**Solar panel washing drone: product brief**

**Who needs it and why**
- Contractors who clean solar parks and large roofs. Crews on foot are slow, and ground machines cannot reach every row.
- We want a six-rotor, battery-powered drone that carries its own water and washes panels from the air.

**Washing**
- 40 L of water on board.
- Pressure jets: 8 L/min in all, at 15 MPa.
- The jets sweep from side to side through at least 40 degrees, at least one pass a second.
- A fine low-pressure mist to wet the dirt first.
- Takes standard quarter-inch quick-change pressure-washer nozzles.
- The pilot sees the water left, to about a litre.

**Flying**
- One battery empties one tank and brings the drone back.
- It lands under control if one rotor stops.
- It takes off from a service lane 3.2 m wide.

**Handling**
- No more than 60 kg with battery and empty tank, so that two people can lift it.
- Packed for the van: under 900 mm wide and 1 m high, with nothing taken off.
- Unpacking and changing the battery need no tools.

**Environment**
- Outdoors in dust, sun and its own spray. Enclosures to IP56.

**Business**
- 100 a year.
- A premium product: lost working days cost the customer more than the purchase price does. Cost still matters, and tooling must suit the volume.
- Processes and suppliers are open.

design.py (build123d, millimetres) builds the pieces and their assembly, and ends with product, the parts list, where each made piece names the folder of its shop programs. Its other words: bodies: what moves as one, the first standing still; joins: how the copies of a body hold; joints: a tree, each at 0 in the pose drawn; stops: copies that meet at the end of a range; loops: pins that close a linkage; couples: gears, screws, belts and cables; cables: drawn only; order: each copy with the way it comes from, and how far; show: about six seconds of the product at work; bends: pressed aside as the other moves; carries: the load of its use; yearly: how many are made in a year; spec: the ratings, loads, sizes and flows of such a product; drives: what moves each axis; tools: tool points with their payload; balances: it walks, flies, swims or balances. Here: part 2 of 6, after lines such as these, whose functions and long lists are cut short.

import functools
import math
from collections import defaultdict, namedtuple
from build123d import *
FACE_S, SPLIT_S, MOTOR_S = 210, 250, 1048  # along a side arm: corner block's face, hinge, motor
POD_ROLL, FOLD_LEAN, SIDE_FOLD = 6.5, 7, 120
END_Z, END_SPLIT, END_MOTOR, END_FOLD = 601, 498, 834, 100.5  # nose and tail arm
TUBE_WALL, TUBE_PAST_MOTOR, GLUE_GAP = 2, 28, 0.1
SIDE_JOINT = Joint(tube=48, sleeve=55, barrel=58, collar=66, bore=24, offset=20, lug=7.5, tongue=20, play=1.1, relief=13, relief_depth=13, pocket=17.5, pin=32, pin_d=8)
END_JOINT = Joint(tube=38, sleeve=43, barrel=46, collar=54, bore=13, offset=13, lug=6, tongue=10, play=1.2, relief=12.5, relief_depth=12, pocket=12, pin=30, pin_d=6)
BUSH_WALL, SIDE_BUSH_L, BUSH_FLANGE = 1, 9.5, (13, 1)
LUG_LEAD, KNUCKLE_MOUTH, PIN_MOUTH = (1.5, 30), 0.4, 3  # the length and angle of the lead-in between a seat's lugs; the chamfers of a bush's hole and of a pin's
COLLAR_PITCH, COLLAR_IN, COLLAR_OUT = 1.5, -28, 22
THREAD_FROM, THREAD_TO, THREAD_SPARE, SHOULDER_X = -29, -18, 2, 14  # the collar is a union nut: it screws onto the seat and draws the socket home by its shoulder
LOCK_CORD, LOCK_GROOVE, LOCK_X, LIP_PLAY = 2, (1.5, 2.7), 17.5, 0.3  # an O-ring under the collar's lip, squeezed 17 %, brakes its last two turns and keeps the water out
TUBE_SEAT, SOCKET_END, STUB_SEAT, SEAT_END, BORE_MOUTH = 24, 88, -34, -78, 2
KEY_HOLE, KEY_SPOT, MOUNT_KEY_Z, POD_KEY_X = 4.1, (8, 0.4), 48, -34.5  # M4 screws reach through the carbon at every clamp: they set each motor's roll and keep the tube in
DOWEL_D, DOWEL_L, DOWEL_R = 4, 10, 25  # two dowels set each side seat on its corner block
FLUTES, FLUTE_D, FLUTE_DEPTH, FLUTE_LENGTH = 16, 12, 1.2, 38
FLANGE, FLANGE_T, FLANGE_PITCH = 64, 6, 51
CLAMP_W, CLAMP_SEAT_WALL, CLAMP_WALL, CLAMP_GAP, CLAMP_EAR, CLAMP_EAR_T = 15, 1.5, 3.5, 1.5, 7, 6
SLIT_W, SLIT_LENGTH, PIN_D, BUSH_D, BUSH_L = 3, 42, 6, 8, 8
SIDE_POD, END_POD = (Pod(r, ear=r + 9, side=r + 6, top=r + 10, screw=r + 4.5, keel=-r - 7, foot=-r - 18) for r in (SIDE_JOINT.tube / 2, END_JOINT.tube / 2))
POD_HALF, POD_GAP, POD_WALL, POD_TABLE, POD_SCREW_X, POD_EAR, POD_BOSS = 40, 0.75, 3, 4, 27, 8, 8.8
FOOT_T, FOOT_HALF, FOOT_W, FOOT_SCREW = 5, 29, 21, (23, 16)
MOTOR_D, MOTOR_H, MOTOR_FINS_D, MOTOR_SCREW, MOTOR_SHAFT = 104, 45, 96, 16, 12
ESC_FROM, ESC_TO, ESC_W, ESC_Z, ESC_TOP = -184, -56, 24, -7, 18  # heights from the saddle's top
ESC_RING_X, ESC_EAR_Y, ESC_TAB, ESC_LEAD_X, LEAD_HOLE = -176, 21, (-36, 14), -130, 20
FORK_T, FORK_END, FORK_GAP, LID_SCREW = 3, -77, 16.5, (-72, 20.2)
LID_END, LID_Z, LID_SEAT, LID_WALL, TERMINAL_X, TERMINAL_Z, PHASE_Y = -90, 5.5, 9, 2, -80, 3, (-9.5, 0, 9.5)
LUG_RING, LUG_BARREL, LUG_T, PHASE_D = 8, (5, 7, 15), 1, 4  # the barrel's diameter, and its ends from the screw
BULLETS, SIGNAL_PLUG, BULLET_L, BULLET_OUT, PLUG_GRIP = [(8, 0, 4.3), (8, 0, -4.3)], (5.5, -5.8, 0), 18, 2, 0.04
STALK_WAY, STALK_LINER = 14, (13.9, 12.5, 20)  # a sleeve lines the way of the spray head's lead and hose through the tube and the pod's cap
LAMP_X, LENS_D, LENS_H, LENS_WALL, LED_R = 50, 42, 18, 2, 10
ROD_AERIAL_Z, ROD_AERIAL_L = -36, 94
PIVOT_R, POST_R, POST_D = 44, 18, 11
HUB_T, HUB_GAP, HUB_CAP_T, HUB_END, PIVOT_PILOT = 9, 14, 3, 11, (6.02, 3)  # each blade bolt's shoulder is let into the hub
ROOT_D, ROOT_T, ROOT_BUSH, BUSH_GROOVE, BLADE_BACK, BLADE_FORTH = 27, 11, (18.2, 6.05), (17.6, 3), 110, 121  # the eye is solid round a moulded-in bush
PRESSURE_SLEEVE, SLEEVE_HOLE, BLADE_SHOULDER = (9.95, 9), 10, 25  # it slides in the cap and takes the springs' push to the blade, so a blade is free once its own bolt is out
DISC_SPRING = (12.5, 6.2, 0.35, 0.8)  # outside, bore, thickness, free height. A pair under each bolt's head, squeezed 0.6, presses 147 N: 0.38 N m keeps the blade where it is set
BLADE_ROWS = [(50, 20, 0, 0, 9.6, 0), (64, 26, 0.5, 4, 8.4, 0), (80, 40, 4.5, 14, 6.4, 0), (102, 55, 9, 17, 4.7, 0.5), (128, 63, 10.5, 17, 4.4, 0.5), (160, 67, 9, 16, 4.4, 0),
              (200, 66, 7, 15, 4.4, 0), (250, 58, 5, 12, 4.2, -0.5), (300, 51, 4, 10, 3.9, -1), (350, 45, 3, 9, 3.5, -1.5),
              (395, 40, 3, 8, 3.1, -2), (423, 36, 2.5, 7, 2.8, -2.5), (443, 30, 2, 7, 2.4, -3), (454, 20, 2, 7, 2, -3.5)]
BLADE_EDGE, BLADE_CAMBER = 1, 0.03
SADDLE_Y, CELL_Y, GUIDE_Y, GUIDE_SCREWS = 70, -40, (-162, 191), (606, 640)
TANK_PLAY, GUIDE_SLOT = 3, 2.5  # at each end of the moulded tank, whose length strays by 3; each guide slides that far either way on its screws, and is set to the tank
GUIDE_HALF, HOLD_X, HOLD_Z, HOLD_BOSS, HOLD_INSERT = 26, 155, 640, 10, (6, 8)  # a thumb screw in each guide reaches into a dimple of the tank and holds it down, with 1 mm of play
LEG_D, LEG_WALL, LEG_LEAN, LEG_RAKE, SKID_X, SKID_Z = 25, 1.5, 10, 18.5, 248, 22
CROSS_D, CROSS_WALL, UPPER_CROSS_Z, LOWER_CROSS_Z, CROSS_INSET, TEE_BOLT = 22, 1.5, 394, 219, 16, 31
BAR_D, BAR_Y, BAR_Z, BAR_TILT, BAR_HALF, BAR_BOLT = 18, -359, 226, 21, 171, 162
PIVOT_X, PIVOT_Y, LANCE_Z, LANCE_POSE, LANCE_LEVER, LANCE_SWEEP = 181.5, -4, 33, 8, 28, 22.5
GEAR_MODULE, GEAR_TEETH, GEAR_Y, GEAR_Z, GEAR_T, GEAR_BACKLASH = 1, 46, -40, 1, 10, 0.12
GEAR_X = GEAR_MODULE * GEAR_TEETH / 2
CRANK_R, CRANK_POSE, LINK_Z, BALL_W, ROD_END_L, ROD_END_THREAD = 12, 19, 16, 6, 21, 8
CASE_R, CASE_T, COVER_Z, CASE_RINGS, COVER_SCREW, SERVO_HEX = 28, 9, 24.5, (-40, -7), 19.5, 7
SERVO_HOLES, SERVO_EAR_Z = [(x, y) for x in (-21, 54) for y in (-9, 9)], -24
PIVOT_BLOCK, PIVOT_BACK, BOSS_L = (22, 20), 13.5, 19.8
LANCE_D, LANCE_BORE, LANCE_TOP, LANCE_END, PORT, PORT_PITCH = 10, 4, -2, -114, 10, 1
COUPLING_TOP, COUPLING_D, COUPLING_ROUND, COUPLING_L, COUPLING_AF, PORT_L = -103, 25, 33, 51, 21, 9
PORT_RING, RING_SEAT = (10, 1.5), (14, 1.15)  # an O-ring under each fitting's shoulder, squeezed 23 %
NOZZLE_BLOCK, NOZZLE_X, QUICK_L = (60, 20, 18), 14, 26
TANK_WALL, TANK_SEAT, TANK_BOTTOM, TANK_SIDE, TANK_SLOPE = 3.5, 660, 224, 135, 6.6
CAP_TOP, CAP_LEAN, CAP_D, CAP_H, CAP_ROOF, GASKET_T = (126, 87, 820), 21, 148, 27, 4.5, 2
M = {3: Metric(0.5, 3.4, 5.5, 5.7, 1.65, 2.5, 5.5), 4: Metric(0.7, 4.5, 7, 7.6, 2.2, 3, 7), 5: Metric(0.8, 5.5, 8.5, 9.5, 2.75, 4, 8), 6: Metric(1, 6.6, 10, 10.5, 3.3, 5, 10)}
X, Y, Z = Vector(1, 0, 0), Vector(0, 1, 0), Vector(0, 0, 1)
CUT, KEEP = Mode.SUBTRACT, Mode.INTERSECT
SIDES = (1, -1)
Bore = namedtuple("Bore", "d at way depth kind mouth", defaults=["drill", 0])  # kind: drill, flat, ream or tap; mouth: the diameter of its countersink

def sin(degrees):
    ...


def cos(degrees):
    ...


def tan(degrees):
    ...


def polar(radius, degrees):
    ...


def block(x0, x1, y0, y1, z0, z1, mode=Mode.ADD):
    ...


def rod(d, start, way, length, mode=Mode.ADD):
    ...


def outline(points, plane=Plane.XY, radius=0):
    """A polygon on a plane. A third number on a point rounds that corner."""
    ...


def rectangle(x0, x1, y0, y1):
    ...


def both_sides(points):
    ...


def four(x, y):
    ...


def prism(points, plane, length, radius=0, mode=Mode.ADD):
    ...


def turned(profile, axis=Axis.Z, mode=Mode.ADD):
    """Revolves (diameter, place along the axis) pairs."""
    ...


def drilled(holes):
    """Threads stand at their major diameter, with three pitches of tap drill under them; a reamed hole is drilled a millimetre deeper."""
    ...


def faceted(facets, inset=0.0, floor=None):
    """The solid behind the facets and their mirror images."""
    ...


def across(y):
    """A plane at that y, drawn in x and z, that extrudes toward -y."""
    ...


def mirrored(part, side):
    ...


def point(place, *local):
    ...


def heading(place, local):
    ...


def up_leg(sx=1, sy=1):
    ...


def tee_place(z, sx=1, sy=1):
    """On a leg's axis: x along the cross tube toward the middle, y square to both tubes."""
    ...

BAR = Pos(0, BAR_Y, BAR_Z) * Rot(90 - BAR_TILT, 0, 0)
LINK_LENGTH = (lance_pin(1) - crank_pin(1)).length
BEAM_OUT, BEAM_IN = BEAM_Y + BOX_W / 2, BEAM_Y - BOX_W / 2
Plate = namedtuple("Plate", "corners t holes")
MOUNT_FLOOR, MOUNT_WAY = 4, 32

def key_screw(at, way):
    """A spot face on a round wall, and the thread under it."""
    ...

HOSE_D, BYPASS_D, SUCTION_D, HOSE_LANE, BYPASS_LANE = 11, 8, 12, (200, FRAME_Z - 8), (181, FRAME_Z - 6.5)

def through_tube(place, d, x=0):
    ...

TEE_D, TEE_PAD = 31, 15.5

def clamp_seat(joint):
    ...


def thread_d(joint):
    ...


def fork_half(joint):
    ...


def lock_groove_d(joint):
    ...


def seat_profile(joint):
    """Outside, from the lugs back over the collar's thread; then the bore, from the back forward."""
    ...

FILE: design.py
def socket_profile(joint):
    """Outside, from the tube's end over the ring's groove and the collar's shoulder to the tongue; then the bore the same way."""
    groove = [(joint.sleeve, LOCK_X + LOCK_GROOVE[1]), (lock_groove_d(joint), LOCK_X + LOCK_GROOVE[1]), (lock_groove_d(joint), LOCK_X), (joint.sleeve, LOCK_X)]
    return [(clamp_seat(joint), SOCKET_END), (clamp_seat(joint), SOCKET_END - CLAMP_W), (joint.sleeve, SOCKET_END - CLAMP_W), *groove,
            (joint.sleeve, SHOULDER_X + (joint.barrel - joint.sleeve) / 2), (joint.barrel, SHOULDER_X), (joint.barrel, -joint.lug)], \
           [(joint.tube + 1, SOCKET_END), (joint.tube + 0.1, SOCKET_END - 0.8), (joint.tube + 0.1, TUBE_SEAT), (joint.bore, TUBE_SEAT), (joint.bore, -joint.lug)]


def collar_profile(joint):
    """Outside and bore, both from the threaded end. The plain bore is a close sleeve over seat and socket; the lip bears on the socket's shoulder."""
    thread, lip, thread_end = thread_d(joint), joint.sleeve + LIP_PLAY, THREAD_TO + THREAD_SPARE
    minor = thread - 1.082 * COLLAR_PITCH
    return [(joint.collar - 1, COLLAR_IN), (joint.collar, COLLAR_IN + 0.5), (joint.collar, 13), (joint.collar - 2, COLLAR_OUT - 1), (joint.collar - 4, COLLAR_OUT)], \
           [(thread, COLLAR_IN), (thread, thread_end), (minor, thread_end), (minor, thread_end + 3), (joint.barrel + 0.1, thread_end + 3.5),
            (joint.barrel + 0.1, SHOULDER_X - 0.05), (lip, SHOULDER_X + (joint.barrel - lip) / 2), (lip, COLLAR_OUT)]


def loom_mouth(joint, x, way):
    """Breaks the edge that the loom slides over."""
    return Bore(joint.bore, (x, 0, 0), way, BORE_MOUTH, mouth=joint.bore + 2 * BORE_MOUTH)


def socket_mouths(joint):
    return [loom_mouth(joint, -joint.lug, X), loom_mouth(joint, TUBE_SEAT, -X)]


def key_holes(joint, x):
    """Square to the slit, under the crowns of the clamp."""
    way = Y if joint is SIDE_JOINT else Z
    return [Bore(KEY_HOLE, X * x + side * way * (clamp_seat(joint) / 2), -side * way, 6) for side in SIDES]


def seat_holes(joint, side):
    if not side:
        return [*pin_holes(joint), *key_holes(joint, SEAT_END + CLAMP_W / 2)]
    dowels = [Bore(DOWEL_D + 0.05, point(Rot(-side * FOLD_LEAN, 0, 0), FACE_S - SPLIT_S, 0, end * DOWEL_R), X, DOWEL_L / 2, "ream", DOWEL_D + 1) for end in SIDES]
    return [*pin_holes(joint), *dowels]


def socket_holes(joint):
    return [*bush_holes(joint), *key_holes(joint, SOCKET_END - CLAMP_W / 2)]


def pin_holes(joint):
    """In line through both lugs. The pin stops where the reamer does; the drill goes on through, for a punch."""
    top = math.sqrt((joint.barrel / 2) ** 2 - (joint.offset - joint.pin_d / 2 - PIN_MOUTH) ** 2)
    reamed = Bore(joint.pin_d, (0, joint.offset, top), -Z, top + joint.pin / 2, "ream", joint.pin_d + 2 * PIN_MOUTH)
    return [Bore(joint.pin_d - 0.2, reamed.at, -Z, 2 * top), reamed]


def bush_holes(joint):
    """A side joint's bushes stop on their flanges, an end joint's on the step that the reamer leaves."""
    d, half = joint.pin_d + 2 * BUSH_WALL, joint.tongue / 2
    first = Bore(d, (0, joint.offset, half), -Z, joint.tongue + 1 if joint is SIDE_JOINT else half + BUSH_L / 2, "ream", d + 2 * KNUCKLE_MOUTH)
    return [first, *[Bore(d - 0.2, (0, joint.offset, -half), Z, 2, mouth=first.mouth)] * (joint is SIDE_JOINT)]


def make_flanged_bush():
    """The flange's underside is z = 0."""
    (flange, t), bore, outside = BUSH_FLANGE, SIDE_JOINT.pin_d + 0.04, SIDE_JOINT.pin_d + 2 * BUSH_WALL
    with BuildPart() as bush:
        turned([(bore, t - SIDE_BUSH_L), (outside - 0.6, t - SIDE_BUSH_L), (outside, t + 0.6 - SIDE_BUSH_L), (outside, 0), (flange, 0), (flange, t), (bore + 1, t), (bore, t - 0.5)])
    return bush.part


def flange_outline(side):
    return outline(rectangle(-FLANGE / 2, FLANGE / 2, -FLANGE / 2, FLANGE / 2), Plane.YZ.rotated((-side * FOLD_LEAN, 0, 0)).offset(FACE_S - SPLIT_S), 6)


def flange_holes(side):
    return [Bore(M[5].clear, point(Rot(-side * FOLD_LEAN, 0, 0), FACE_S - SPLIT_S + FLANGE_T, v * FLANGE_PITCH / 2, w * FLANGE_PITCH / 2), -X, FLANGE_T) for v in SIDES for w in SIDES]


def make_hinge_seat(joint, side=0):
    outside, bore = seat_profile(joint)
    with BuildPart() as seat:
        turned(outside + bore, Axis.X)
        block(0, joint.lug, -40, joint.offset - joint.lug, -40, 40, CUT)
        block(-joint.pocket, joint.lug, 0, 40, -fork_half(joint), fork_half(joint), CUT)
        mouth = [(joint.lug - LUG_LEAD[0], fork_half(joint)), (joint.lug, fork_half(joint) + LUG_LEAD[0] * tan(LUG_LEAD[1]))]
        prism([*mouth, *((x, -z) for x, z in reversed(mouth))], across(40), 40, mode=CUT)
        drilled([loom_mouth(joint, joint.lug, -X), *seat_holes(joint, side)])
        if side:
            extrude(flange_outline(side), 60, dir=X, mode=KEEP)
            drilled(flange_holes(side))
        else:
            slit(SEAT_END, SEAT_END + SLIT_LENGTH - 8, -Y)
    return seat.part


def slit(mouth, end, way):
    """Lets the clamp close a socket on its tube."""
    with BuildSketch(Plane((0, 0, 0), x_dir=X, z_dir=way)) as slot:
        with Locations((mouth, 0)):
            SlotCenterToCenter(2 * abs(end - mouth), SLIT_W)
    extrude(slot.sketch, 40, mode=CUT)


def tongue_reliefs(joint):
    """The room for the seat's lugs on both sides of the tongue."""
    back, half = joint.offset - joint.relief, joint.tongue / 2
    return Sketch() + [outline([(back, side * half, 3.2), (50, side * half), (50, side * 50), (back, side * 50)], Plane.YZ.offset(joint.relief_depth)) for side in SIDES]


def make_hinge_socket(joint):
    outside, bore = socket_profile(joint)
    with BuildPart() as socket:
        turned(outside + bore[::-1], Axis.X)
        block(-joint.lug, 0, -40, joint.offset - joint.lug, -40, 40, CUT)
        extrude(tongue_reliefs(joint), joint.relief_depth + joint.lug, dir=-X, mode=CUT)
        drilled([*socket_mouths(joint), *socket_holes(joint)])
        slit(SOCKET_END, SOCKET_END - SLIT_LENGTH, Z if joint is SIDE_JOINT else -Y)
    return socket.part


def flute_radius(joint):
    return joint.collar / 2 + FLUTE_D / 2 - FLUTE_DEPTH


def make_lock_collar(joint):
    outside, bore = collar_profile(joint)
    with BuildPart() as collar:
        turned(outside + bore[::-1], Axis.X)
        with BuildSketch(Plane.YZ.offset(COLLAR_IN)):
            with PolarLocations(flute_radius(joint), FLUTES):
                Circle(FLUTE_D / 2)
        extrude(amount=FLUTE_LENGTH, mode=CUT)
    return collar.part


def clamp_screw_r(joint):
    return clamp_seat(joint) / 2 + 4.5


def clamp_outline(joint):
    reach = clamp_screw_r(joint) + CLAMP_EAR / 2 + 0.5
    with BuildSketch() as half:
        Circle(clamp_seat(joint) / 2 + CLAMP_WALL)
        Rectangle(2 * reach, 2 * (CLAMP_GAP / 2 + CLAMP_EAR_T))
        fillet([v for v in half.vertices() if abs(v.X) < reach - 0.1 and abs(v.Y) > 1], 3.2)
        Circle(clamp_seat(joint) / 2, mode=CUT)
        split(bisect_by=Plane.ZX.offset(CLAMP_GAP / 2))
    return half.sketch


def clamp_holes(joint):
    """Each half has one clear ear and one tapped, so that two alike make a ring, and a key screw in its crown."""
    r, face = clamp_screw_r(joint), CLAMP_GAP / 2
    return [Bore(6.2, (r, 24, CLAMP_W / 2), -Y, 24 - face - CLAMP_EAR_T, "flat"), Bore(M[3].clear, (r, face, CLAMP_W / 2), Y, CLAMP_EAR_T + 1), Bore(3, (-r, face, CLAMP_W / 2), Y, CLAMP_EAR_T + 6, "tap"),
            *key_screw(Vector(0, clamp_seat(joint) / 2 + CLAMP_WALL, CLAMP_W / 2), -Y)]


def make_clamp_half(joint):
    with BuildPart() as half:
        extrude(clamp_outline(joint), CLAMP_W)
        drilled(clamp_holes(joint))
    return half.part


def carbon_tube(joint, length):
    """Measured back from its outer end; both ends are chamfered."""
    bore = joint.tube - 2 * TUBE_WALL
    turned([(bore, 0), (joint.tube - 1, 0), (joint.tube, -0.8), (joint.tube, 0.8 - length), (joint.tube - 1, -length), (bore, -length)], Axis.X)


def make_stub_tube():
    with BuildPart() as tube:
        carbon_tube(END_JOINT, END_SPLIT + STUB_SEAT - BEAM_OUT - MOUNT_FLOOR)
        for x in (SEAT_END + CLAMP_W / 2, BEAM_OUT + MOUNT_KEY_Z - END_SPLIT):
            drilled(key_holes(END_JOINT, x - STUB_SEAT))
    return tube.part


def make_arm_tube(arm):
    """The angle between the key holes at its two ends sets the motor's roll, so each side arm has its own tube. The holes are."""
    root = (arm.pod * Pos(TUBE_PAST_MOTOR, 0, 0)).inverse() * arm.hinge
    holes = [(LEAD_HOLE + GLUE_GAP, ESC_LEAD_X, Z), (KEY_HOLE, POD_KEY_X, -Z)]
    if arm.sx:
        holes.append((STALK_WAY, 0, -Z) if arm.sy < 0 else (5, ESC_RING_X, -Z))  # down the stalk, or to the rod aerial
    with BuildPart() as tube:
        carbon_tube(arm.joint, -root.position.X - TUBE_SEAT)
        drilled(Bore(d, (x - TUBE_PAST_MOTOR, 0, 0), way, 30) for d, x, way in holes)
        drilled(hole._replace(at=point(root, *hole.at), way=heading(root, hole.way)) for hole in key_holes(arm.joint, SOCKET_END - CLAMP_W / 2))
    return tube.part


# ======== Motor pods: x along the arm, z along the motor's shaft
def pod_section(pod, upper):
    """The extruded section of the saddle or of the cap, in y and z."""
    if upper:
        half = [(pod.ear, POD_GAP), (pod.ear, POD_GAP + POD_EAR + 2, 1), (pod.side, 14, 2), (pod.side, pod.top, 2)]
        voids = [rectangle(side * 10, side * (pod.side - POD_WALL), 14, pod.top - POD_TABLE) for side in SIDES]
    else:
        half = [(pod.ear, -POD_GAP), (pod.ear, -POD_GAP - POD_EAR, 1), (pod.side, -11, 1), (pod.side, pod.keel + 12, 2), (pod.side - 12, pod.keel, 1), (9, pod.keel, 1),
                (9, pod.foot + FOOT_T, 1), (FOOT_W, pod.foot + FOOT_T, 1), (FOOT_W, pod.foot, 1)]
        voids = [rectangle(-5.5, 5.5, pod.foot + 4, key_seat(pod))]
    with BuildSketch() as hollow:
        add([outline(void) for void in voids])
        Circle(pod.r + POD_WALL, mode=CUT)
        fillet(hollow.vertices(), 1.2)
    with BuildSketch(Plane.YZ) as section:
        add(outline(both_sides(half)))
        Circle(pod.r, mode=CUT)
        add(hollow.sketch, mode=CUT)
    return section.sketch


MOTOR_SCREWS, FOOT_SCREWS = four(MOTOR_SCREW, MOTOR_SCREW), four(*FOOT_SCREW)


def saddle_holes(pod):
    return [*(Bore(8, (x, y, 0), Z, pod.top - POD_TABLE, "flat") for x, y in MOTOR_SCREWS), *(Bore(M[4].clear, (x, y, pod.top), -Z, POD_TABLE + 1) for x, y in MOTOR_SCREWS),
            *(Bore(4, (x, y, POD_GAP), Z, 8, "tap") for x, y in four(POD_SCREW_X, pod.screw)), *(Bore(3, (ESC_TAB[0], side * ESC_TAB[1], pod.top), -Z, POD_TABLE + 1, "tap") for side in SIDES)]


def pod_plan(pod):
    """From above: the extruded ears are milled away, but for a round boss at each screw."""
    with BuildSketch() as plan:
        Rectangle(2 * POD_HALF + 20, 2 * pod.side)
        with Locations(*four(POD_SCREW_X, pod.screw)):
            Circle(POD_BOSS / 2)
        fillet([v for v in plan.vertices() if abs(v.X) < POD_HALF and abs(abs(v.Y) - pod.side) < 0.01], 3.2)
    return plan.sketch


def key_seat(pod):
    """The roof of the channel in the cap's keel."""
    return pod.keel + 3


def cap_holes(pod):
    screws = four(POD_SCREW_X, pod.screw)
    return [Bore(4, (POD_KEY_X, 0, key_seat(pod)), Z, 6, "tap"), Bore(3.2, (-POD_KEY_X, 0, key_seat(pod)), Z, 6),
            *(Bore(7.5, (x, y, pod.foot), Z, -pod.foot - POD_GAP - POD_EAR, "flat") for x, y in screws), *(Bore(M[4].clear, (x, y, -POD_GAP), -Z, POD_EAR + 1) for x, y in screws),
            *([*(Bore(4, (x, y, pod.foot), Z, FOOT_T + 1.5, "tap") for x, y in FOOT_SCREWS), Bore(STALK_WAY, (0, 0, pod.foot), Z, 24)] if pod is SIDE_POD else [])]


def make_pod_saddle(pod):
    with BuildPart() as saddle:
        extrude(pod_section(pod, upper=True), POD_HALF, both=True)
        extrude(pod_plan(pod), 60, both=True, mode=KEEP)
        drilled(saddle_holes(pod))
    return saddle.part


def make_pod_cap(pod):
    with BuildPart() as cap:
        extrude(pod_section(pod, upper=False), POD_HALF, both=True)
        for end in SIDES:
            block(end * FOOT_HALF, end * POD_HALF, -pod.ear, pod.ear, pod.foot, pod.keel, CUT)
        extrude(pod_plan(pod), 60, both=True, mode=KEEP)
        drilled(cap_holes(pod))
    return cap.part


def make_lamp_holder(pod):
    with BuildPart() as holder:
        face = outline(both_sides([(pod.side, pod.top), (pod.side, pod.keel + 12), (pod.side - 12, pod.keel)]), Plane.YZ.offset(POD_HALF), 2)
        loft([face, outline(both_sides([(24, pod.top - 4), (24, -14), (13, -24)]), Plane.YZ.offset(LAMP_X), 2)])
        rod(2 * pod.r, (TUBE_PAST_MOTOR + 0.5, 0, 0), X, POD_HALF - TUBE_PAST_MOTOR - 0.5)
        rod(2 * pod.r - 7, (TUBE_PAST_MOTOR, 0, 0), X, 15, CUT)
        rod(LENS_D + 0.3, (LAMP_X - 3, 0, 0), X, 3, CUT)
        block(TUBE_PAST_MOTOR + 0.5, POD_HALF + 3, -4, 4, 3 - pod.r, 8 - pod.r)  # a screw through the pod's cap keeps it in
        drilled([Bore(2.3, (-POD_KEY_X, 0, -pod.r), Z, 8)])
        rod(8, (POD_HALF, 0, 0), X, 10, CUT)
    return holder.part


def lens_body(inset):
    """A twelve-sided cup with a faceted crown."""
    rows = [(LENS_D / 2, 0), (LENS_D / 2 - 0.6, LENS_H - 3), (LENS_D / 2 - 3.5, LENS_H), (LENS_D / 2 - 6, LENS_H + 0.5)]
    with BuildPart() as lens:
        for k, (radius, z) in enumerate(rows):
            with BuildSketch(Plane.XY.offset(z - inset * (0, 0.4, 0.9, 1)[k])):
                RegularPolygon(radius - inset * (1, 1, 0.5, 0.1)[k], 12)
        loft(ruled=True)
    return lens.part


def make_lamp_lens():
    with BuildPart() as lens:
        add(lens_body(0))
        for x, y in [(0, 0), *(polar(LED_R, turn) for turn in range(0, 360, 60))]:  # a boss in the middle and one over each diode
            turned([(0, LENS_H), (8.4, LENS_H), (7.4, LENS_H + 1.5), (4, LENS_H + 2.2), (0, LENS_H + 2.2)], Axis((x, y, 0), Z))
        add(lens_body(LENS_WALL), mode=CUT)
    return lens.part


def make_lamp_board():
    with BuildPart() as board:
        rod(35, (0, 0, 0), Z, 1.6)
        with Locations((0, 0, 3)), PolarLocations(LED_R, 6):
            Box(5, 5, 2.8)
    return board.part


def make_controller_ring(pod):
    top = pod.top + ESC_Z
    with BuildPart() as ring:
        rod(2 * pod.r + 6, (-5, 0, 0), X, 10)
        prism(both_sides([(ESC_W + 1, top), (ESC_W + 1, 10), (pod.r, -2)]), Plane.YZ.offset(-5), 10)
        for side in SIDES:  # a groove down each flank
            block(-2, 2, side * (pod.r + 1.7), side * 40, -pod.r, 6, CUT)
        if pod is SIDE_POD:  # the rod aerial's socket
            rod(14, (0, 0, ROD_AERIAL_Z), Z, 12)
            rod(8.3, (0, 0, ROD_AERIAL_Z), Z, 8, CUT)
            rod(4, (0, 0, ROD_AERIAL_Z), Z, 16, CUT)
        rod(2 * pod.r + 0.3, (-8, 0, 0), X, 16, CUT)
        drilled(Bore(2.3, (0, side * ESC_EAR_Y, top), -Z, 9) for side in SIDES)
    return ring.part


@functools.cache
def controller_body():
    with BuildPart() as case:
        prism([(ESC_FROM, ESC_Z), (ESC_TO - 8, ESC_Z), (ESC_TO, 0), (ESC_TO, 9), (ESC_TO - 14, ESC_TOP), (ESC_FROM + 3, ESC_TOP)], across(ESC_W), 2 * ESC_W)
        prism([(ESC_FROM + 3, ESC_TOP), (ESC_FROM + 10, ESC_TOP + 6), (ESC_FROM + 32, ESC_TOP + 6), (ESC_FROM + 38, ESC_TOP)], across(ESC_W - 7), 2 * ESC_W - 14)
        for k in range(-4, 5):  # cooling fins
            prism([(ESC_FROM + 36, ESC_TOP), (ESC_FROM + 36, ESC_TOP + 3), (ESC_TO - 23, ESC_TOP + 3), (ESC_TO - 20, ESC_TOP)], across(4.6 * k + 1), 2)
        for k in range(-3, 4):  # louvres in the hood's inner end
            prism([(ESC_FROM + 3, ESC_TOP + 0.5), (ESC_FROM + 6, ESC_TOP + 0.5), (ESC_FROM + 12, ESC_TOP + 6), (ESC_FROM + 3, ESC_TOP + 6)], across(4.2 * k + 1), 2, mode=CUT)
        for side in SIDES:  # the seam under its top, and the rebates that lie on the fork
            block(ESC_FROM, LID_END, side * (ESC_W - 0.6), side * ESC_W, ESC_TOP - 5, ESC_TOP - 4.2, CUT)
            block(FORK_END - 0.5, ESC_TO, side * (FORK_GAP - 0.3), side * ESC_W, ESC_Z, FORK_T, CUT)
        drilled(Bore(d, (ESC_LEAD_X + x, y, ESC_Z), Z, BULLET_L) for d, x, y in (*BULLETS, SIGNAL_PLUG))
        room = [(LID_END + LID_WALL, TERMINAL_Z), (ESC_TO - 4, TERMINAL_Z), (ESC_TO - 4, 9), (ESC_TO - 14, ESC_TOP - LID_WALL - 0.5), (LID_END + LID_WALL, ESC_TOP - LID_WALL - 0.5)]
        prism(room, across(FORK_GAP - LID_WALL), 2 * (FORK_GAP - LID_WALL), mode=CUT)
        drilled(hole for y in PHASE_Y for hole in (Bore(4, (TERMINAL_X, y, TERMINAL_Z), -Z, 7), Bore(PHASE_D, (ESC_TO, y, LID_Z), -X, 5)))
        for side in SIDES:
            for x, y, low, seat in ((ESC_RING_X, ESC_EAR_Y, ESC_Z, ESC_Z + 3), (*LID_SCREW, FORK_T, LID_SEAT)):
                drilled([Bore(M[3].clear, (x, side * y, low), Z, seat - low), Bore(7, (x, side * y, seat), Z, 30)])
                block(x - 2.5, x + 2.5, side * y, side * ESC_W, seat, ESC_TOP, CUT)
    return case.part


def make_speed_controller(lid=False):
    """The case, or the lid over its terminals, whose moulded seal closes round the three leads."""
    body, gap = controller_body(), 0.2 * lid
    with BuildPart() as case:
        add(body)
        block(LID_END + gap, 0, -30, 30, LID_Z, 40, KEEP if lid else CUT)
    return case.part


def make_phase_lug():
    d, start, end = LUG_BARREL
    with BuildPart() as lug:
        rod(LUG_RING, (0, 0, 0), Z, LUG_T)
        block(0, start + 1, -1.5, 1.5, 0, LUG_T)
        rod(d, (start, 0, LID_Z - TERMINAL_Z), X, end - start)
        rod(4.3, (0, 0, 0), Z, LUG_T, CUT)
    return lug.part


FORK_HALF = [(ESC_TAB[0] + 4.5, 19), (ESC_TO + 8, 19), (ESC_TO + 2, ESC_W), (FORK_END, ESC_W), (FORK_END, FORK_GAP), (ESC_TO + 1, FORK_GAP)]
CONTROLLER_FORK = Plate([*FORK_HALF, *((x, -y) for x, y in reversed(FORK_HALF))], FORK_T,
                        [(d, x, side * y, kind) for d, (x, y), kind in ((M[3].clear, ESC_TAB, "drill"), (3, LID_SCREW, "tap")) for side in SIDES])


def make_bullet(d):
    with BuildPart() as plug:
        turned([(0, -BULLET_OUT), (d + PLUG_GRIP, -BULLET_OUT), (d + PLUG_GRIP, BULLET_L - 1), (d - 1, BULLET_L), (0, BULLET_L)])
    return plug.part


def make_rod_aerial():
    with BuildPart() as aerial:
        turned([(0, 8), (8, 8), (8, 0), (10, 0), (10, -8), (7.5, -12), (7.5, 2 - ROD_AERIAL_L), (4, -ROD_AERIAL_L), (0, -ROD_AERIAL_L)])
    return aerial.part


# ---- The outrunner motor, standing on z = 0
BEARING_D, BEARING_W, BEARING_Z, STATOR_Z, STATOR_H, BELL_THREAD = 24, 6, (4, 26), 11, 20, 10.5

def make_motor_base():
    with BuildPart() as base:
        turned([(BEARING_D, 0), (60, 0), (60, 5), (MOTOR_FINS_D, 5), (MOTOR_FINS_D, 7.5), (56, 7.5), (56, 9), (30, 9), (30, BEARING_Z[1] + BEARING_W), (BEARING_D, BEARING_Z[1] + BEARING_W),
                (BEARING_D, BEARING_Z[1]), (21, BEARING_Z[1]), (21, BEARING_Z[0] + BEARING_W), (BEARING_D, BEARING_Z[0] + BEARING_W)])
        with Locations((0, 0, 6)), PolarLocations(42, 27, 195, 330, endpoint=True):  # cooling fins, but for where the leads go in
            Box(14, 5, 5, mode=CUT)
        drilled(Bore(4, (x, y, 0), Z, 7.5) for x, y in MOTOR_SCREWS)
    return base.part


def make_motor_stator():
    with BuildPart() as stator:
        with BuildSketch(Plane.XY.offset(STATOR_Z)):
            Circle(46)
            Circle(30, mode=CUT)
            with PolarLocations(41, 24):
                Rectangle(12, 2, mode=CUT)
            Circle(19)
            with PolarLocations(24, 6):
                Rectangle(14, 5)
            Circle(15, mode=CUT)
        extrude(amount=STATOR_H)
    return stator.part


def make_motor_bearing():
    with BuildPart() as bearing:
        turned([(MOTOR_SHAFT, 0), (16, 0), (16, 0.4), (21, 0.4), (21, 0), (BEARING_D, 0), (BEARING_D, BEARING_W), (21, BEARING_W), (21, 5.6), (16, 5.6), (16, BEARING_W), (MOTOR_SHAFT, BEARING_W)])
    return bearing.part


HUB_POSTS, HUB_PIVOTS = [polar(POST_R, a) for a in (60, 180, 300)], [polar(PIVOT_R, a) for a in (0, 120, 240)]


def make_motor_bell():
    with BuildPart() as bell:
        turned([(99, 8), (MOTOR_D - 1, 8), (MOTOR_D, 8.5), (MOTOR_D, 12), (MOTOR_D - 1, 12.5), (MOTOR_D, 13), (MOTOR_D, 38), (100, 39), (62, MOTOR_H), (0, MOTOR_H), (0, 33), (48, 33), (60, 42), (96, 37), (99, 36)])
        with Locations((0, 0, 35.4)), PolarLocations(51, 12, 15):
            Box(8, 17, 2.2, mode=CUT)  # cooling slots
        drilled(Bore(4, (x, y, MOTOR_H), -Z, BELL_THREAD) for x, y in HUB_POSTS)
        rod(MOTOR_SHAFT, (0, 0, 33), Z, MOTOR_H - 33, CUT)
    return bell.part


def make_motor_shaft():
    d = MOTOR_SHAFT - 0.04
    with BuildPart() as shaft:
        turned([(0, 2), (15, 2), (15, BEARING_Z[0] - 0.05), (d, BEARING_Z[0] - 0.05), (d, 32.05), (15, 32.05), (15, 33),
                (MOTOR_SHAFT, 33), (MOTOR_SHAFT, MOTOR_H), (d, MOTOR_H), (d, MOTOR_H + 5), (11, MOTOR_H + 5.5), (0, MOTOR_H + 5.5)])
    return shaft.part


def make_motor_magnets():
    with BuildPart() as magnets:
        with BuildSketch(Plane.XY.offset(STATOR_Z)):
            Circle(49.5)
            Circle(46.5, mode=CUT)
            with PolarLocations(47, 28):
                Rectangle(3, 1.6, mode=CUT)
        extrude(amount=STATOR_H)
    return magnets.part


# ======== Propellers
def hub_outline():
    with BuildSketch() as star:
        Circle(POST_R + POST_D / 2 + 1.5)
        with PolarLocations(PIVOT_R / 2, 3):
            SlotCenterToCenter(PIVOT_R, 2 * HUB_END)
        fillet([v for v in star.vertices() if 20 < math.hypot(v.X, v.Y) < 30 and abs(v.Y) > 0.1], 8)
    return star.sketch


HUB_HOLES = [Bore(MOTOR_SHAFT, (0, 0, HUB_T), -Z, HUB_T + 1, "ream"), *(Bore(M[4].clear, (x, y, HUB_T + HUB_GAP), -Z, HUB_T + HUB_GAP) for x, y in HUB_POSTS),
             *(Bore(5, (x, y, HUB_T), -Z, HUB_T + 2, "tap") for x, y in HUB_PIVOTS)]
HUB_CAP_HOLES = [Bore(16, (0, 0, HUB_CAP_T), -Z, HUB_CAP_T), *(Bore(M[4].clear, (x, y, HUB_CAP_T), -Z, HUB_CAP_T) for x, y in HUB_POSTS),
                 *(Bore(SLEEVE_HOLE, (x, y, HUB_CAP_T), -Z, HUB_CAP_T + 1, "ream", SLEEVE_HOLE + 0.7) for x, y in HUB_PIVOTS)]


def make_hub():
    with BuildPart() as hub:
        extrude(hub_outline(), HUB_T)
        for x, y in HUB_POSTS:
            rod(POST_D, (x, y, HUB_T), Z, HUB_GAP)
        drilled([*HUB_HOLES, *(Bore(PIVOT_PILOT[0], (x, y, HUB_T), -Z, PIVOT_PILOT[1]) for x, y in HUB_PIVOTS)])
    return hub.part


def make_hub_cap():
    with BuildPart() as cap:
        extrude(hub_outline(), HUB_CAP_T)
        drilled(HUB_CAP_HOLES)
    return cap.part


def blade_line(row, hand, face):
    """Points from the leading edge back: on the upper face (1), the lower (-1) or the mean line (0). hand 1 turns anticlockwise."""
    radius, chord, behind, pitch, thick, rise = row
    root = max(0, (BLADE_ROWS[2][0] - radius) / (BLADE_ROWS[2][0] - BLADE_ROWS[0][0]))
    points = []
    for u in (0, 0.04, 0.14, 0.32, 0.55, 0.8, 0.95, 1):
        y, swell = chord / 2 - behind - u * chord, (1 - root) * 2.6 * u ** 0.5 * (1 - u) + root * 2 * (u * (1 - u)) ** 0.5
        mean = rise + y * tan(pitch) + (1 - root) * BLADE_CAMBER * chord * 4 * u * (1 - u)
        points.append(Vector(radius - PIVOT_R, hand * y, mean + face * (BLADE_EDGE + (thick - BLADE_EDGE) * swell) / 2))
    return points


BLADE_KNOTS = (0, 0.1, 0.22, 0.4, 0.6, 0.8, 0.93, 1)


def blade_curve(points):
    return Edge.make_spline(points, parameters=list(BLADE_KNOTS))


def bush_outside():
    (d, _), (groove, width) = ROOT_BUSH, BUSH_GROOVE
    return [(d, ROOT_T / 2), (d, width / 2), (groove, width / 2), (groove, -width / 2), (d, -width / 2), (d, -ROOT_T / 2)]


BUSH_HOLE = Bore(ROOT_BUSH[1], (0, 0, ROOT_T / 2), -Z, ROOT_T + 1, "ream", ROOT_BUSH[1] + 0.8)


def make_blade_bush():
    with BuildPart() as bush:
        turned([(0, ROOT_T / 2), *bush_outside(), (0, -ROOT_T / 2)])
        drilled([BUSH_HOLE])
    return bush.part


def sleeve_outside():
    d, length = PRESSURE_SLEEVE
    return [(d - 0.8, 0), (d, 0.4), (d, length)]


SLEEVE_BORE = Bore(ROOT_BUSH[1], (0, 0, PRESSURE_SLEEVE[1]), -Z, PRESSURE_SLEEVE[1] + 1, "ream", ROOT_BUSH[1] + 0.6)


def make_pressure_sleeve():
    with BuildPart() as sleeve:
        turned([(0, 0), *sleeve_outside(), (0, PRESSURE_SLEEVE[1])])
        drilled([SLEEVE_BORE])
    return sleeve.part


def make_disc_springs():
    """Two discs, rim to rim, about z = 0; drawn free."""
    outside, bore, t, high = DISC_SPRING
    with BuildPart() as pair:
        turned([(bore, -high), (outside, -t), (outside, t), (bore, high), (bore, high - t), (outside - 0.1, 0), (bore, t - high)])
    return pair.part


def shank_grooves(hand):
    # They core the thick shank out from below
    return [extrude(outline(rectangle(start, end, hand * y - 0.8, hand * y + 0.8), Plane.XY.offset(0.8 + y * tan(8)), 0.7), 8, dir=-Z, taper=-2, mode=Mode.PRIVATE)
            for y, start, end in ((-5.2, 12, 46), (0, 13, 50), (5.2, 12, 44))]


@functools.cache
def solid_blade(hand):
    sections = []
    for row in BLADE_ROWS:
        upper, lower = blade_line(row, hand, 1), blade_line(row, hand, -1)
        sections.append(Face(Wire([blade_curve(upper), Edge.make_line(upper[-1], lower[-1]), blade_curve(lower), Edge.make_line(lower[0], upper[0])])))
    with BuildPart() as blade:
        loft(sections)
        turned([(0, -ROOT_T / 2), (ROOT_D - 0.4, -ROOT_T / 2), (ROOT_D, 0), (ROOT_D - 0.4, ROOT_T / 2), (0, ROOT_T / 2)])
        add(shank_grooves(hand), mode=CUT)
        split(bisect_by=Plane.YZ.offset(0.1 - ROOT_D / 2))  # a flat for the gate
    return blade.part


def make_blade(hand):
    solid = solid_blade(hand)
    with BuildPart() as blade:
        add(solid)
        turned([(0, ROOT_T / 2), *bush_outside(), (0, -ROOT_T / 2)], mode=CUT)
    return blade.part


# ======== Centrifugal spray heads, in the pod's frame
FOOT_Z, HEAD_Z, SHROUD_Z, DISC_Z, HEAD_SCREW = SIDE_POD.foot, -267, -300, -317, 18.5
HEAD_INLET, HEAD_PLUG, HEAD_FEED = (-2, 14), (5.5, 6.5), (3, -5)  # the hose's push-in socket: x and depth; the lead's socket and the way down to the disc: diameter and x


def make_stalk():
    with BuildPart() as stalk:
        prism(rectangle(-FOOT_HALF, FOOT_HALF, -FOOT_W, FOOT_W), Plane.XY.offset(FOOT_Z - 5), 5, 6)
        turned([(0, FOOT_Z - 5), (34, FOOT_Z - 5), (34, -52), (46, -54), (46, -68), (24, -70), (24, -141), (20, -142), (20, -243), (38, HEAD_Z + 5), (44, HEAD_Z + 4), (44, HEAD_Z), (0, HEAD_Z)])
        prism(rectangle(18, 29, -9, 9), Plane.XY.offset(-71), 19, 2)  # the lug on its collar
        turned([(0, FOOT_Z), (STALK_WAY, FOOT_Z), (STALK_WAY, -245), (26, HEAD_Z), (0, HEAD_Z)], mode=CUT)
        drilled(Bore(M[4].clear, (x, y, FOOT_Z), -Z, 5) for x, y in FOOT_SCREWS)
        for side in SIDES:
            drilled([Bore(M[3].clear, (0, side * HEAD_SCREW, HEAD_Z), Z, 4), Bore(6.4, (0, side * HEAD_SCREW, HEAD_Z + 4), Z, 20)])
    return stalk.part


def make_head_motor():
    fins = [(d, z) for k in range(5) for d, z in ((38, HEAD_Z - 7.5 - 5 * k), (41, HEAD_Z - 7.5 - 5 * k), (41, HEAD_Z - 10 - 5 * k), (38, HEAD_Z - 10 - 5 * k))]
    with BuildPart() as motor:
        turned([(0, HEAD_Z), (43, HEAD_Z), (43, HEAD_Z - 6), (38, HEAD_Z - 6), *fins, (38, SHROUD_Z + 2), (46, SHROUD_Z + 2), (46, SHROUD_Z), (5.1, SHROUD_Z), (5.1, SHROUD_Z + 14), (0, SHROUD_Z + 14)])
        drilled(Bore(3, (0, side * HEAD_SCREW, HEAD_Z), -Z, 5) for side in SIDES)
        drilled([Bore(BYPASS_D, (HEAD_INLET[0], 0, HEAD_Z), -Z, HEAD_INLET[1]), Bore(HEAD_PLUG[0], (HEAD_PLUG[1], 0, HEAD_Z), -Z, BULLET_L),
                 Bore(HEAD_FEED[0], (HEAD_FEED[1], 0, SHROUD_Z), Z, HEAD_Z - SHROUD_Z - HEAD_INLET[1] + 2)])
    return motor.part


def make_head_shroud():
    with BuildPart() as shroud:
        turned([(10, SHROUD_Z), (52, SHROUD_Z), (78, SHROUD_Z - 4), (85, SHROUD_Z - 13), (85, SHROUD_Z - 16), (78, SHROUD_Z - 16), (72, SHROUD_Z - 7), (10, SHROUD_Z - 5)])
        with Locations((0, 0, SHROUD_Z - 10.5)), PolarLocations(40, 30):
            Box(10, 3.6, 7, mode=CUT)
        rod(9, (30, 0, SHROUD_Z - 4), Z, 13)  # a blanked side port; the water comes in through the motor, which it cools
        rod(HEAD_FEED[0] + 1, (HEAD_FEED[1], 0, SHROUD_Z), -Z, 6, CUT)
    return shroud.part


def make_head_disc():
    with BuildPart() as disc:
        turned([(0, SHROUD_Z + 13.9), (5, SHROUD_Z + 13.9), (5, SHROUD_Z - 8), (16, SHROUD_Z - 9), (20, DISC_Z + 2), (70, DISC_Z + 2), (70, DISC_Z), (54, DISC_Z - 8), (0, DISC_Z - 10)])
        with Locations((0, 0, DISC_Z)), PolarLocations(35, 18):
            Box(6, 4, 8, mode=CUT)
    return disc.part


# ======== Lance drive
CASE_LOCK = (CASE_RINGS[1], 0, -13)  # a screw into the bar keeps the gear case from turning or sliding
BAR_HOLES = [*(Bore(M[4].clear, (side * BAR_BOLT, BAR_D / 2 + 1, 0), -Y, BAR_D + 2) for side in SIDES), Bore(2.3, CASE_LOCK, Z, 9)]


def make_swing_bar():
    with BuildPart() as bar:
        rod(BAR_D, (-BAR_HALF, 0, 0), X, 2 * BAR_HALF)
        rod(BAR_D - 2 * CROSS_WALL, (-BAR_HALF, 0, 0), X, 2 * BAR_HALF, CUT)
        drilled(BAR_HOLES)
    return bar.part


def make_bar_clamp(side):
    """Sits on a front leg, takes the bar's end and carries the lance's pivot."""
    leg = BAR.inverse() * tee_place(LOWER_CROSS_Z, 1, -1)
    up = heading(BAR.inverse(), up_leg(1, -1))
    with BuildPart() as clamp:
        with Locations(Plane(leg.position, x_dir=heading(leg, Y), z_dir=up)):
            Box(2 * TEE_PAD + 5, 34, 36)
            for end in SIDES:  # stiffening ribs
                block(-22, 22, -19, 19, end * 13, end * 18)
        for end in SIDES:  # an oval pocket round each end of the bolt
            face = Plane(point(leg, 0, end * (TEE_PAD + 0.5), 0), x_dir=up, z_dir=heading(leg, end * Y))
            prism(rectangle(-11, 11, -8, 8), face, 2, 7, CUT)
        block(BAR_HALF - 18, 203, -13, 13, -6, 12)
        rod(26, (BAR_HALF - 18, 0, 0), X, 20)
        block(192, 203, -13, 13, -12, 0)
        prism(rectangle(-19, 19, -13, 13), Plane.YZ.offset(BAR_HALF - 4), 5, 5)
        rod(18, (PIVOT_X, PIVOT_Y, PIVOT_BACK - 0.1), -Z, BOSS_L)
        rod(12, (PIVOT_X, PIVOT_Y, PIVOT_BACK - 0.1 - BOSS_L), -Z, 30, CUT)
        rod(BUSH_D + GLUE_GAP, (PIVOT_X, PIVOT_Y, PIVOT_BACK), -Z, 30, CUT)
        drilled([Bore(BAR_D + 0.3, (BAR_HALF - 18, 0, 0), X, 18, mouth=BAR_D + 3)])
        rod(LEG_D + 0.3, leg.position - up * 40, up, 80, CUT)
        drilled([through_tube(leg, 60), BAR_HOLES[0]._replace(at=(BAR_BOLT, 20, 0), depth=40)])
        for end in SIDES:
            rod(10, point(leg, 0, end * (TEE_PAD + 0.5), 0), heading(leg, end * Y), 40, CUT)
    return mirrored(clamp.part, side)


def figure_eight(radius, z):
    with BuildSketch(Plane.XY.offset(z)) as eight:
        with Locations((GEAR_X, GEAR_Y), (-GEAR_X, GEAR_Y)):
            Circle(radius)
    return eight.sketch


CASE_BACK, RING_EAR = GEAR_Z - CASE_T, 13.5


def make_gear_case():
    with BuildPart() as case:
        extrude(figure_eight(CASE_R, CASE_BACK), CASE_T - 0.1)
        for end in SIDES:
            rod(9, (0, GEAR_Y + end * COVER_SCREW, CASE_BACK), Z, CASE_T - 0.1)
        for x in CASE_RINGS:
            rod(BAR_D + 7, (x - 4, 0, 0), X, 8)
            block(x - 4, x + 4, -22, 0, CASE_BACK, GEAR_Z - 0.1)
            block(x - 4, x + 4, 0, RING_EAR + 4, -8, 5)
            block(x - 5, x + 5, 0, 20, -0.75, 0.75, CUT)
            drilled([Bore(M[3].clear, (x, RING_EAR, 5), -Z, 5), Bore(2.3, (x, RING_EAR, 0), -Z, 8)])
        rod(7, CASE_LOCK, Z, 4)
        rod(3.2, CASE_LOCK, Z, 8, CUT)
        rod(BAR_D, (-60, 0, 0), X, 70, CUT)
        for x, y in SERVO_HOLES:
            rod(8, (x - GEAR_X, GEAR_Y + y, CASE_BACK), -Z, CASE_BACK - SERVO_EAR_Z - 4)
            rod(3.1, (x - GEAR_X, GEAR_Y + y, SERVO_EAR_Z + 4), Z, 11, CUT)
        rod(19, (-GEAR_X, GEAR_Y, CASE_BACK), Z, CASE_T, CUT)
        rod(5, (GEAR_X, GEAR_Y, CASE_BACK), Z, CASE_T, CUT)
        drilled(Bore(M[3].clear, (0, GEAR_Y + end * COVER_SCREW, CASE_BACK), Z, CASE_T) for end in SIDES)
    return case.part


def make_gear_cover():
    with BuildPart() as cover:
        extrude(figure_eight(CASE_R, GEAR_Z - 0.1), COVER_Z - GEAR_Z + 0.1)
        chamfer(cover.edges().group_by(Axis.Z)[-1], 1)
        extrude(figure_eight(CASE_R - 2.5, GEAR_Z - 0.1), COVER_Z - GEAR_Z - 1.9, mode=CUT)
        for end in SIDES:
            rod(7, (0, GEAR_Y + end * COVER_SCREW, GEAR_Z - 0.1), Z, 12)
            rod(2.3, (0, GEAR_Y + end * COVER_SCREW, GEAR_Z - 0.1), Z, 10, CUT)
            block(end * 36, end * 60, GEAR_Y - 17, GEAR_Y + 6, 0, COVER_Z - 3, CUT)  # the links come out here
    return cover.part


@functools.cache
def gear_outline():
    """Involute teeth at 20 degrees, one of them on +x."""
    pitch_r = GEAR_MODULE * GEAR_TEETH / 2
    base_r, root_r = pitch_r * cos(20), pitch_r - 1.25 * GEAR_MODULE

    def half_tooth(r):
        angle = math.acos(base_r / r)
        return math.degrees((math.pi * GEAR_MODULE - 2 * GEAR_BACKLASH) / (4 * pitch_r) + tan(20) - math.radians(20) - math.tan(angle) + angle)

    radii, step = (root_r, pitch_r, pitch_r + GEAR_MODULE), 360 / GEAR_TEETH
    edges = []
    for k in range(GEAR_TEETH):
        rise, fall = ([polar(r, k * step + side * half_tooth(r)) for r in radii] for side in (-1, 1))
        edges += [Edge.make_three_point_arc(*rise), Edge.make_line(rise[-1], fall[-1]), Edge.make_three_point_arc(*fall[::-1]),
                  Edge.make_line(fall[0], polar(root_r, (k + 1) * step - half_tooth(root_r)))]
    return Face(Wire(edges))


GEAR_BORE = {True: [(10, GEAR_T), (10, GEAR_T - 3), (SERVO_HEX, GEAR_T - 3), (SERVO_HEX, 0)], False: [(10, GEAR_T), (10, 5.8), (5.1, 5.8), (5.1, 0)]}


def gear_turn(driving):
    """The driving gear has a tooth toward its mate, the other a gap."""
    return 0 if driving else 180 / GEAR_TEETH


def crank_hole(driving):
    side = -1 if driving else 1
    return Bore(3, (*polar(CRANK_R, -90 - side * CRANK_POSE - gear_turn(driving)), GEAR_T), -Z, GEAR_T + 1, "tap")


def make_gear(driving):
    with BuildPart() as gear:
        extrude(gear_outline(), GEAR_T)
        turned([(0, GEAR_T), *GEAR_BORE[driving], (0, 0)], mode=CUT)
        if driving:  # fits the servo's hexagon
            with BuildSketch():
                RegularPolygon(SERVO_HEX / 2 + 0.02, 6, major_radius=False)
            extrude(amount=GEAR_T, mode=CUT)
        drilled([crank_hole(driving)])
    return gear.part


def make_servo_case():
    """Its output's axis is z; heights are those of the bar's frame."""
    with BuildPart() as case:
        prism(rectangle(-16.5, 49.5, -15, 15), Plane.XY.offset(CASE_BACK - 0.5), -60, 3)
        prism(rectangle(-25.5, 58.5, -14, 14), Plane.XY.offset(SERVO_EAR_Z), 4, 3)
        rod(18, (0, 0, CASE_BACK - 0.5), Z, 6)
        rod(9.1, (0, 0, -14), Z, 14, CUT)
        drilled(Bore(4.3, (x, y, SERVO_EAR_Z), Z, 4) for x, y in SERVO_HOLES)
    return case.part


def make_servo_output():
    with BuildPart() as output:
        rod(9, (0, 0, -13.95), Z, 13.95 + GEAR_Z)
        with BuildSketch(Plane.XY.offset(GEAR_Z)):
            RegularPolygon(SERVO_HEX / 2, 6, major_radius=False)
        extrude(amount=GEAR_T - 3.2)
        rod(4, (0, 0, GEAR_Z + GEAR_T - 3), -Z, 10, CUT)
    return output.part


LANCE_THREAD, STUD_L, SLEEVE_D, SLEEVE_HALF, SLEEVE_THREAD = 13, 60, 6, 16, 11
STUD_END = LINK_LENGTH / 2 - ROD_END_L + ROD_END_THREAD


def make_link_sleeve():
    with BuildPart() as sleeve:
        turned([(2.5, SLEEVE_HALF), (SLEEVE_D - 1, SLEEVE_HALF), (SLEEVE_D, SLEEVE_HALF - 0.5), (SLEEVE_D, 0.5 - SLEEVE_HALF), (SLEEVE_D - 1, -SLEEVE_HALF), (2.5, -SLEEVE_HALF)])
        drilled(Bore(3, (0, 0, end * SLEEVE_HALF), -end * Z, SLEEVE_THREAD, "tap") for end in SIDES)
    return sleeve.part


def make_stud():
    with BuildPart() as stud:
        rod(3, (0, 0, 0), -Z, STUD_L)
    return stud.part


ROD_END_FEMALE_D = 3  # bore in the ball (H7)
ROD_END_FEMALE_TH = 3  # thread
ROD_END_FEMALE_B = BALL_W
ROD_END_FEMALE_C = 4.5  # eye width
ROD_END_FEMALE_HEAD = 12  # eye diameter
ROD_END_FEMALE_BALL = 7.94  # ball diameter
ROD_END_FEMALE_H = ROD_END_L
ROD_END_FEMALE_TL = 10  # thread length
ROD_END_FEMALE_NECK = 6.5  # shank diameter
ROD_END_FEMALE_AF = 7  # hexagon across flats
ROD_END_FEMALE_HEX = 3  # hexagon length


def make_rod_end_female_body():
    with BuildPart() as body:
        with Locations(Location((0, 0, 0), (90, 0, 0))):
            Cylinder(ROD_END_FEMALE_HEAD / 2, ROD_END_FEMALE_C)
        fillet(body.edges().filter_by(GeomType.CIRCLE), ROD_END_FEMALE_C * 0.15)
        with Locations((0, 0, -ROD_END_FEMALE_H)):
            Cylinder(ROD_END_FEMALE_NECK / 2, ROD_END_FEMALE_H - ROD_END_FEMALE_BALL / 4 - ROD_END_FEMALE_HEAD / 4, align=(Align.CENTER, Align.CENTER, Align.MIN))
        with BuildSketch(Plane.XY.offset(-ROD_END_FEMALE_H)):
            RegularPolygon(ROD_END_FEMALE_AF / 2, 6, major_radius=False)
        extrude(amount=ROD_END_FEMALE_HEX)
        with Locations((0, 0, -ROD_END_FEMALE_H)):
            Cylinder(ROD_END_FEMALE_TH / 2, ROD_END_FEMALE_TL, align=(Align.CENTER, Align.CENTER, Align.MIN), mode=Mode.SUBTRACT)  # tapped
        with Locations(Location((0, ROD_END_FEMALE_C / 2, 0), (90, 0, 0)), Location((0, -ROD_END_FEMALE_C / 2, 0), (90, 0, 0))):
            Cylinder(ROD_END_FEMALE_BALL * 0.35 + ROD_END_FEMALE_HEAD * 0.15, ROD_END_FEMALE_C * 0.1, mode=Mode.SUBTRACT)  # the race lies a little below the eye's faces
        Sphere(ROD_END_FEMALE_BALL / 2 + 0.03, mode=Mode.SUBTRACT)
    return body.part


def make_rod_end_female_ball():
    with BuildPart() as ball:
        Sphere(ROD_END_FEMALE_BALL / 2)
        Box(ROD_END_FEMALE_BALL, ROD_END_FEMALE_B, ROD_END_FEMALE_BALL, mode=Mode.INTERSECT)
        with Locations(Location((0, 0, 0), (90, 0, 0))):
            Cylinder(ROD_END_FEMALE_D / 2, ROD_END_FEMALE_B, mode=Mode.SUBTRACT)
    return ball.part


# ---- A lance, about its pivot: it points along -y, and z is forward
PIVOT_REAR = PIVOT_BACK - LANCE_Z
PIVOT_HOLES = [Bore(PORT, (0, PIVOT_BLOCK[1] / 2, 0), -Y, PIVOT_BLOCK[1] + 2, "tap"), Bore(5, (0, 0, PIVOT_REAR), Z, 9, "tap")]


def ring_seat(port):
    return Bore(RING_SEAT[0], port.at, port.way, RING_SEAT[1], "flat")


def pivot_outline():
    return outline(rectangle(-PIVOT_BLOCK[0] / 2, PIVOT_BLOCK[0] / 2, PIVOT_REAR, 10), across(PIVOT_BLOCK[1] / 2), 2)


def make_pivot_block():
    with BuildPart() as pivot:
        extrude(pivot_outline(), PIVOT_BLOCK[1], dir=-Y)
        drilled([ring_seat(PIVOT_HOLES[0]), *PIVOT_HOLES])
    return pivot.part


LEVER_REAR, LEVER_T, LEVER_FRONT = LINK_Z + BALL_W / 2 - LANCE_Z, 8, 10
LEVER_HOLES = [Bore(LANCE_D + 0.05, (0, LEVER_T / 2, 0), -Y, LEVER_T + 1, "ream"), Bore(3, (0, 0, LEVER_REAR), Z, 7, "tap"), Bore(4, (0, 0, LEVER_FRONT), -Z, 7, "tap")]


def lever_outline():
    return outline(both_sides([(13, LEVER_FRONT, 3), (13, -5, 3), (2.9, LEVER_REAR, 0.5)]), across(LEVER_T / 2))


def make_link_collar():
    with BuildPart() as collar:
        extrude(lever_outline(), LEVER_T, dir=-Y)
        drilled(LEVER_HOLES)
    return collar.part


def make_lance():
    with BuildPart() as lance:
        rod(LANCE_D, (0, 0, 0), Z, LANCE_TOP - LANCE_END)
        rod(LANCE_BORE, (0, 0, 0), Z, LANCE_TOP - LANCE_END, CUT)
    return lance.part


COUPLING_PROFILE = [(PORT - 1.4, -COUPLING_L - PORT_L), (PORT, 0.7 - COUPLING_L - PORT_L), (PORT, -COUPLING_L - 1.6), (PORT - 1.5, -COUPLING_L - 1.6), (PORT - 1.5, -COUPLING_L),
                    (COUPLING_D - 2, -COUPLING_L), (COUPLING_D, 1 - COUPLING_L), (COUPLING_D, -1), (COUPLING_D - 2, 0)]
COUPLING_HOLES = [Bore(5, (0, 0, -COUPLING_L - PORT_L), Z, COUPLING_L - 4), Bore(PORT, (0, 0, 0), -Z, COUPLING_TOP - LANCE_END + 2, "tap")]


def coupling_hexagon():
    with BuildSketch(Plane.XY.offset(-COUPLING_ROUND)) as hexagon:
        RegularPolygon(COUPLING_AF / 2, 6, major_radius=False)
    return hexagon.sketch


def make_coupling():
    with BuildPart() as coupling:
        turned([(0, -COUPLING_L - PORT_L), *COUPLING_PROFILE, (0, 0)])
        extrude(outline(rectangle(-20, 20, -20, 20), Plane.XY.offset(-COUPLING_ROUND)).cut(coupling_hexagon()), COUPLING_L - COUPLING_ROUND, dir=-Z, mode=CUT)
        drilled(COUPLING_HOLES)
    return coupling.part


# Ports M10 x 1
BLOCK_HOLES = [Bore(4.2, (NOZZLE_BLOCK[0] / 2, 0, -NOZZLE_BLOCK[1] / 2), -X, NOZZLE_BLOCK[0] / 2 + NOZZLE_X), Bore(PORT, (0, 0, 0), -Z, PORT_L + 1.5, "tap"),
               *(Bore(PORT, (side * NOZZLE_X, 0, -NOZZLE_BLOCK[1]), Z, PORT_L + 1.5, "tap") for side in SIDES), Bore(5, (NOZZLE_BLOCK[0] / 2, 0, -NOZZLE_BLOCK[1] / 2), -X, 7, "tap")]


def nozzle_block_outline():
    return outline(rectangle(-NOZZLE_BLOCK[0] / 2, NOZZLE_BLOCK[0] / 2, -NOZZLE_BLOCK[2] / 2, NOZZLE_BLOCK[2] / 2), radius=2)


def make_nozzle_block():
    with BuildPart() as manifold:
        extrude(nozzle_block_outline(), NOZZLE_BLOCK[1], dir=-Z)
        drilled([*map(ring_seat, BLOCK_HOLES[1:4]), *BLOCK_HOLES])
    return manifold.part


def make_quick_socket():
    """Takes the standard 1/4 inch pressure-washer plug."""
    ribs = [(d, z) for top in (-7, -13, -19) for d, z in ((19, top), (21.5, top), (21.5, top - 3.5), (19, top - 3.5))]
    with BuildPart() as socket:
        turned([(5, PORT_L), (PORT, PORT_L), (PORT, 0), (15, 0), (15, -5), (19, -5), *ribs, (19, -QUICK_L), (11.8, -QUICK_L), (11.8, -10), (5, -10)])
        with BuildSketch():
            RegularPolygon(8.5, 6, major_radius=False)
            Circle(5, mode=CUT)
        extrude(amount=-5)
    return socket.part


def make_fan_nozzle():
    with BuildPart() as nozzle:
        rod(11.8, (0, 0, -10), -Z, QUICK_L - 10)
        loft([outline(rectangle(-w, w, -d, d), Plane.XY.offset(-QUICK_L - z), 3) for w, d, z in ((6.5, 6.5, 0), (6.5, 6.5, 3), (12.5, 6, 12))], ruled=True)
        rod(4, (0, 0, -10), -Z, 22, CUT)
        rod(0.5, (0, 0, -10), -Z, 30, CUT)
        block(-9, 9, -1, 1, -QUICK_L - 9, -QUICK_L - 12, CUT)
    return nozzle.part


def make_hose_tail():
    with BuildPart() as tail:
        turned([(5, -PORT_L), (PORT, -PORT_L), (PORT, 0), (13, 0), (13, 8), (5, 8)])
        with BuildSketch():
            RegularPolygon(8, 6, major_radius=False)
            Circle(5, mode=CUT)
        extrude(amount=6)
    return tail.part


# ======== Tank
def slab(x, y0, y1, z0, z1, *more):
    return [((x, 0, 0), (1, 0, 0)), ((0, y0, 0), (0, -1, 0)), ((0, y1, 0), (0, 1, 0)), ((0, 0, z0), (0, 0, -1)), ((0, 0, z1), (0, 0, 1)), *more]


# Each lump of the tank, from the belly up: its facets
# Behind the neck the top runs level, so that it leaves the mould
SHOULDER_FACET = ((204, -135, 671), (0.95, -0.036, 0.31))
TANK_ENDS = [y + toward * (GUIDE_HALF + TANK_PLAY) for y, toward in zip(GUIDE_Y, SIDES)]
TANK_LUMPS = [(slab(TANK_SIDE - 4, -126, 86, TANK_BOTTOM, 620), 14),
              (slab(TANK_SIDE, 30, 88, TANK_BOTTOM + 1, 610), 12),
              (slab(TANK_SIDE - 2, 34, 125, TANK_BOTTOM + 2, 330, ((0, 125, 268), (0, 0.73, 0.68))), 12),
              (slab(122, 50, 164, 246, 600, ((121, 88, 0), (0.74, 0.67, 0))), 12),
              (slab(176, *TANK_ENDS, 556, 715, ((176, 0, 602), (0.68, 0, -0.73)), ((0, -124, 556), (0, -0.97, -0.24))), 9),
              (slab(204, -136, 165, TANK_SEAT, 754, ((0, -131, 728), (0, -sin(TANK_SLOPE), cos(TANK_SLOPE))), SHOULDER_FACET, ((213, 0, 671), (0.95, 0, 0.31)), ((0, 92, TANK_SEAT), (0, 0.5, -0.87))), 9),
              (slab(160, -100, 110, 700, 756, ((137, 0, 756), (0.87, 0, 0.5)), ((0, -73, 756), (0, -0.87, 0.5)), ((130, -68, 756), (0.6, -0.6, 0.5))), 9)]
# Hollows in its front: under the top lip, down the middle, and at each corner
LIP_DENT, MIDDLE_DENT, CORNER_DENT = (slab(143, -200, -127, 684, 711), 5), (slab(46, -200, -117, 190, 646), 5), (slab(45, -200, -88, 250, 548, ((45, 0, 290), (0.5, 0, -0.87))), 9)
TANK_BLEND, DENT_EDGE = 3.5, 6
DIMPLE_D, DIMPLE_EDGE, DIMPLE_Z = 14, 4, HOLD_Z + 3.5  # each has a round end, a diameter deep
NECK_TOP, NECK_FOOT, NECK_HOLE = -CAP_ROOF - GASKET_T + 0.3, -CAP_H - 2, 100


def rounded(facets, radius, inset):
    return offset(faceted(facets, radius), radius - inset, kind=Kind.ARC, mode=Mode.PRIVATE)


def dimple(inset):
    """From the tank's face inward, along z."""
    r, edge = DIMPLE_D / 2 + inset, DIMPLE_EDGE - inset / 2
    with BuildPart() as room:
        revolve(outline([(0, inset - 1), (r + edge + 0.2, inset - 1), (r + edge + 0.2, inset), (r, inset, edge), (r, DIMPLE_D + inset, r - 0.5), (0, DIMPLE_D + inset)], Plane.XZ), Axis.Z)
    return room.part
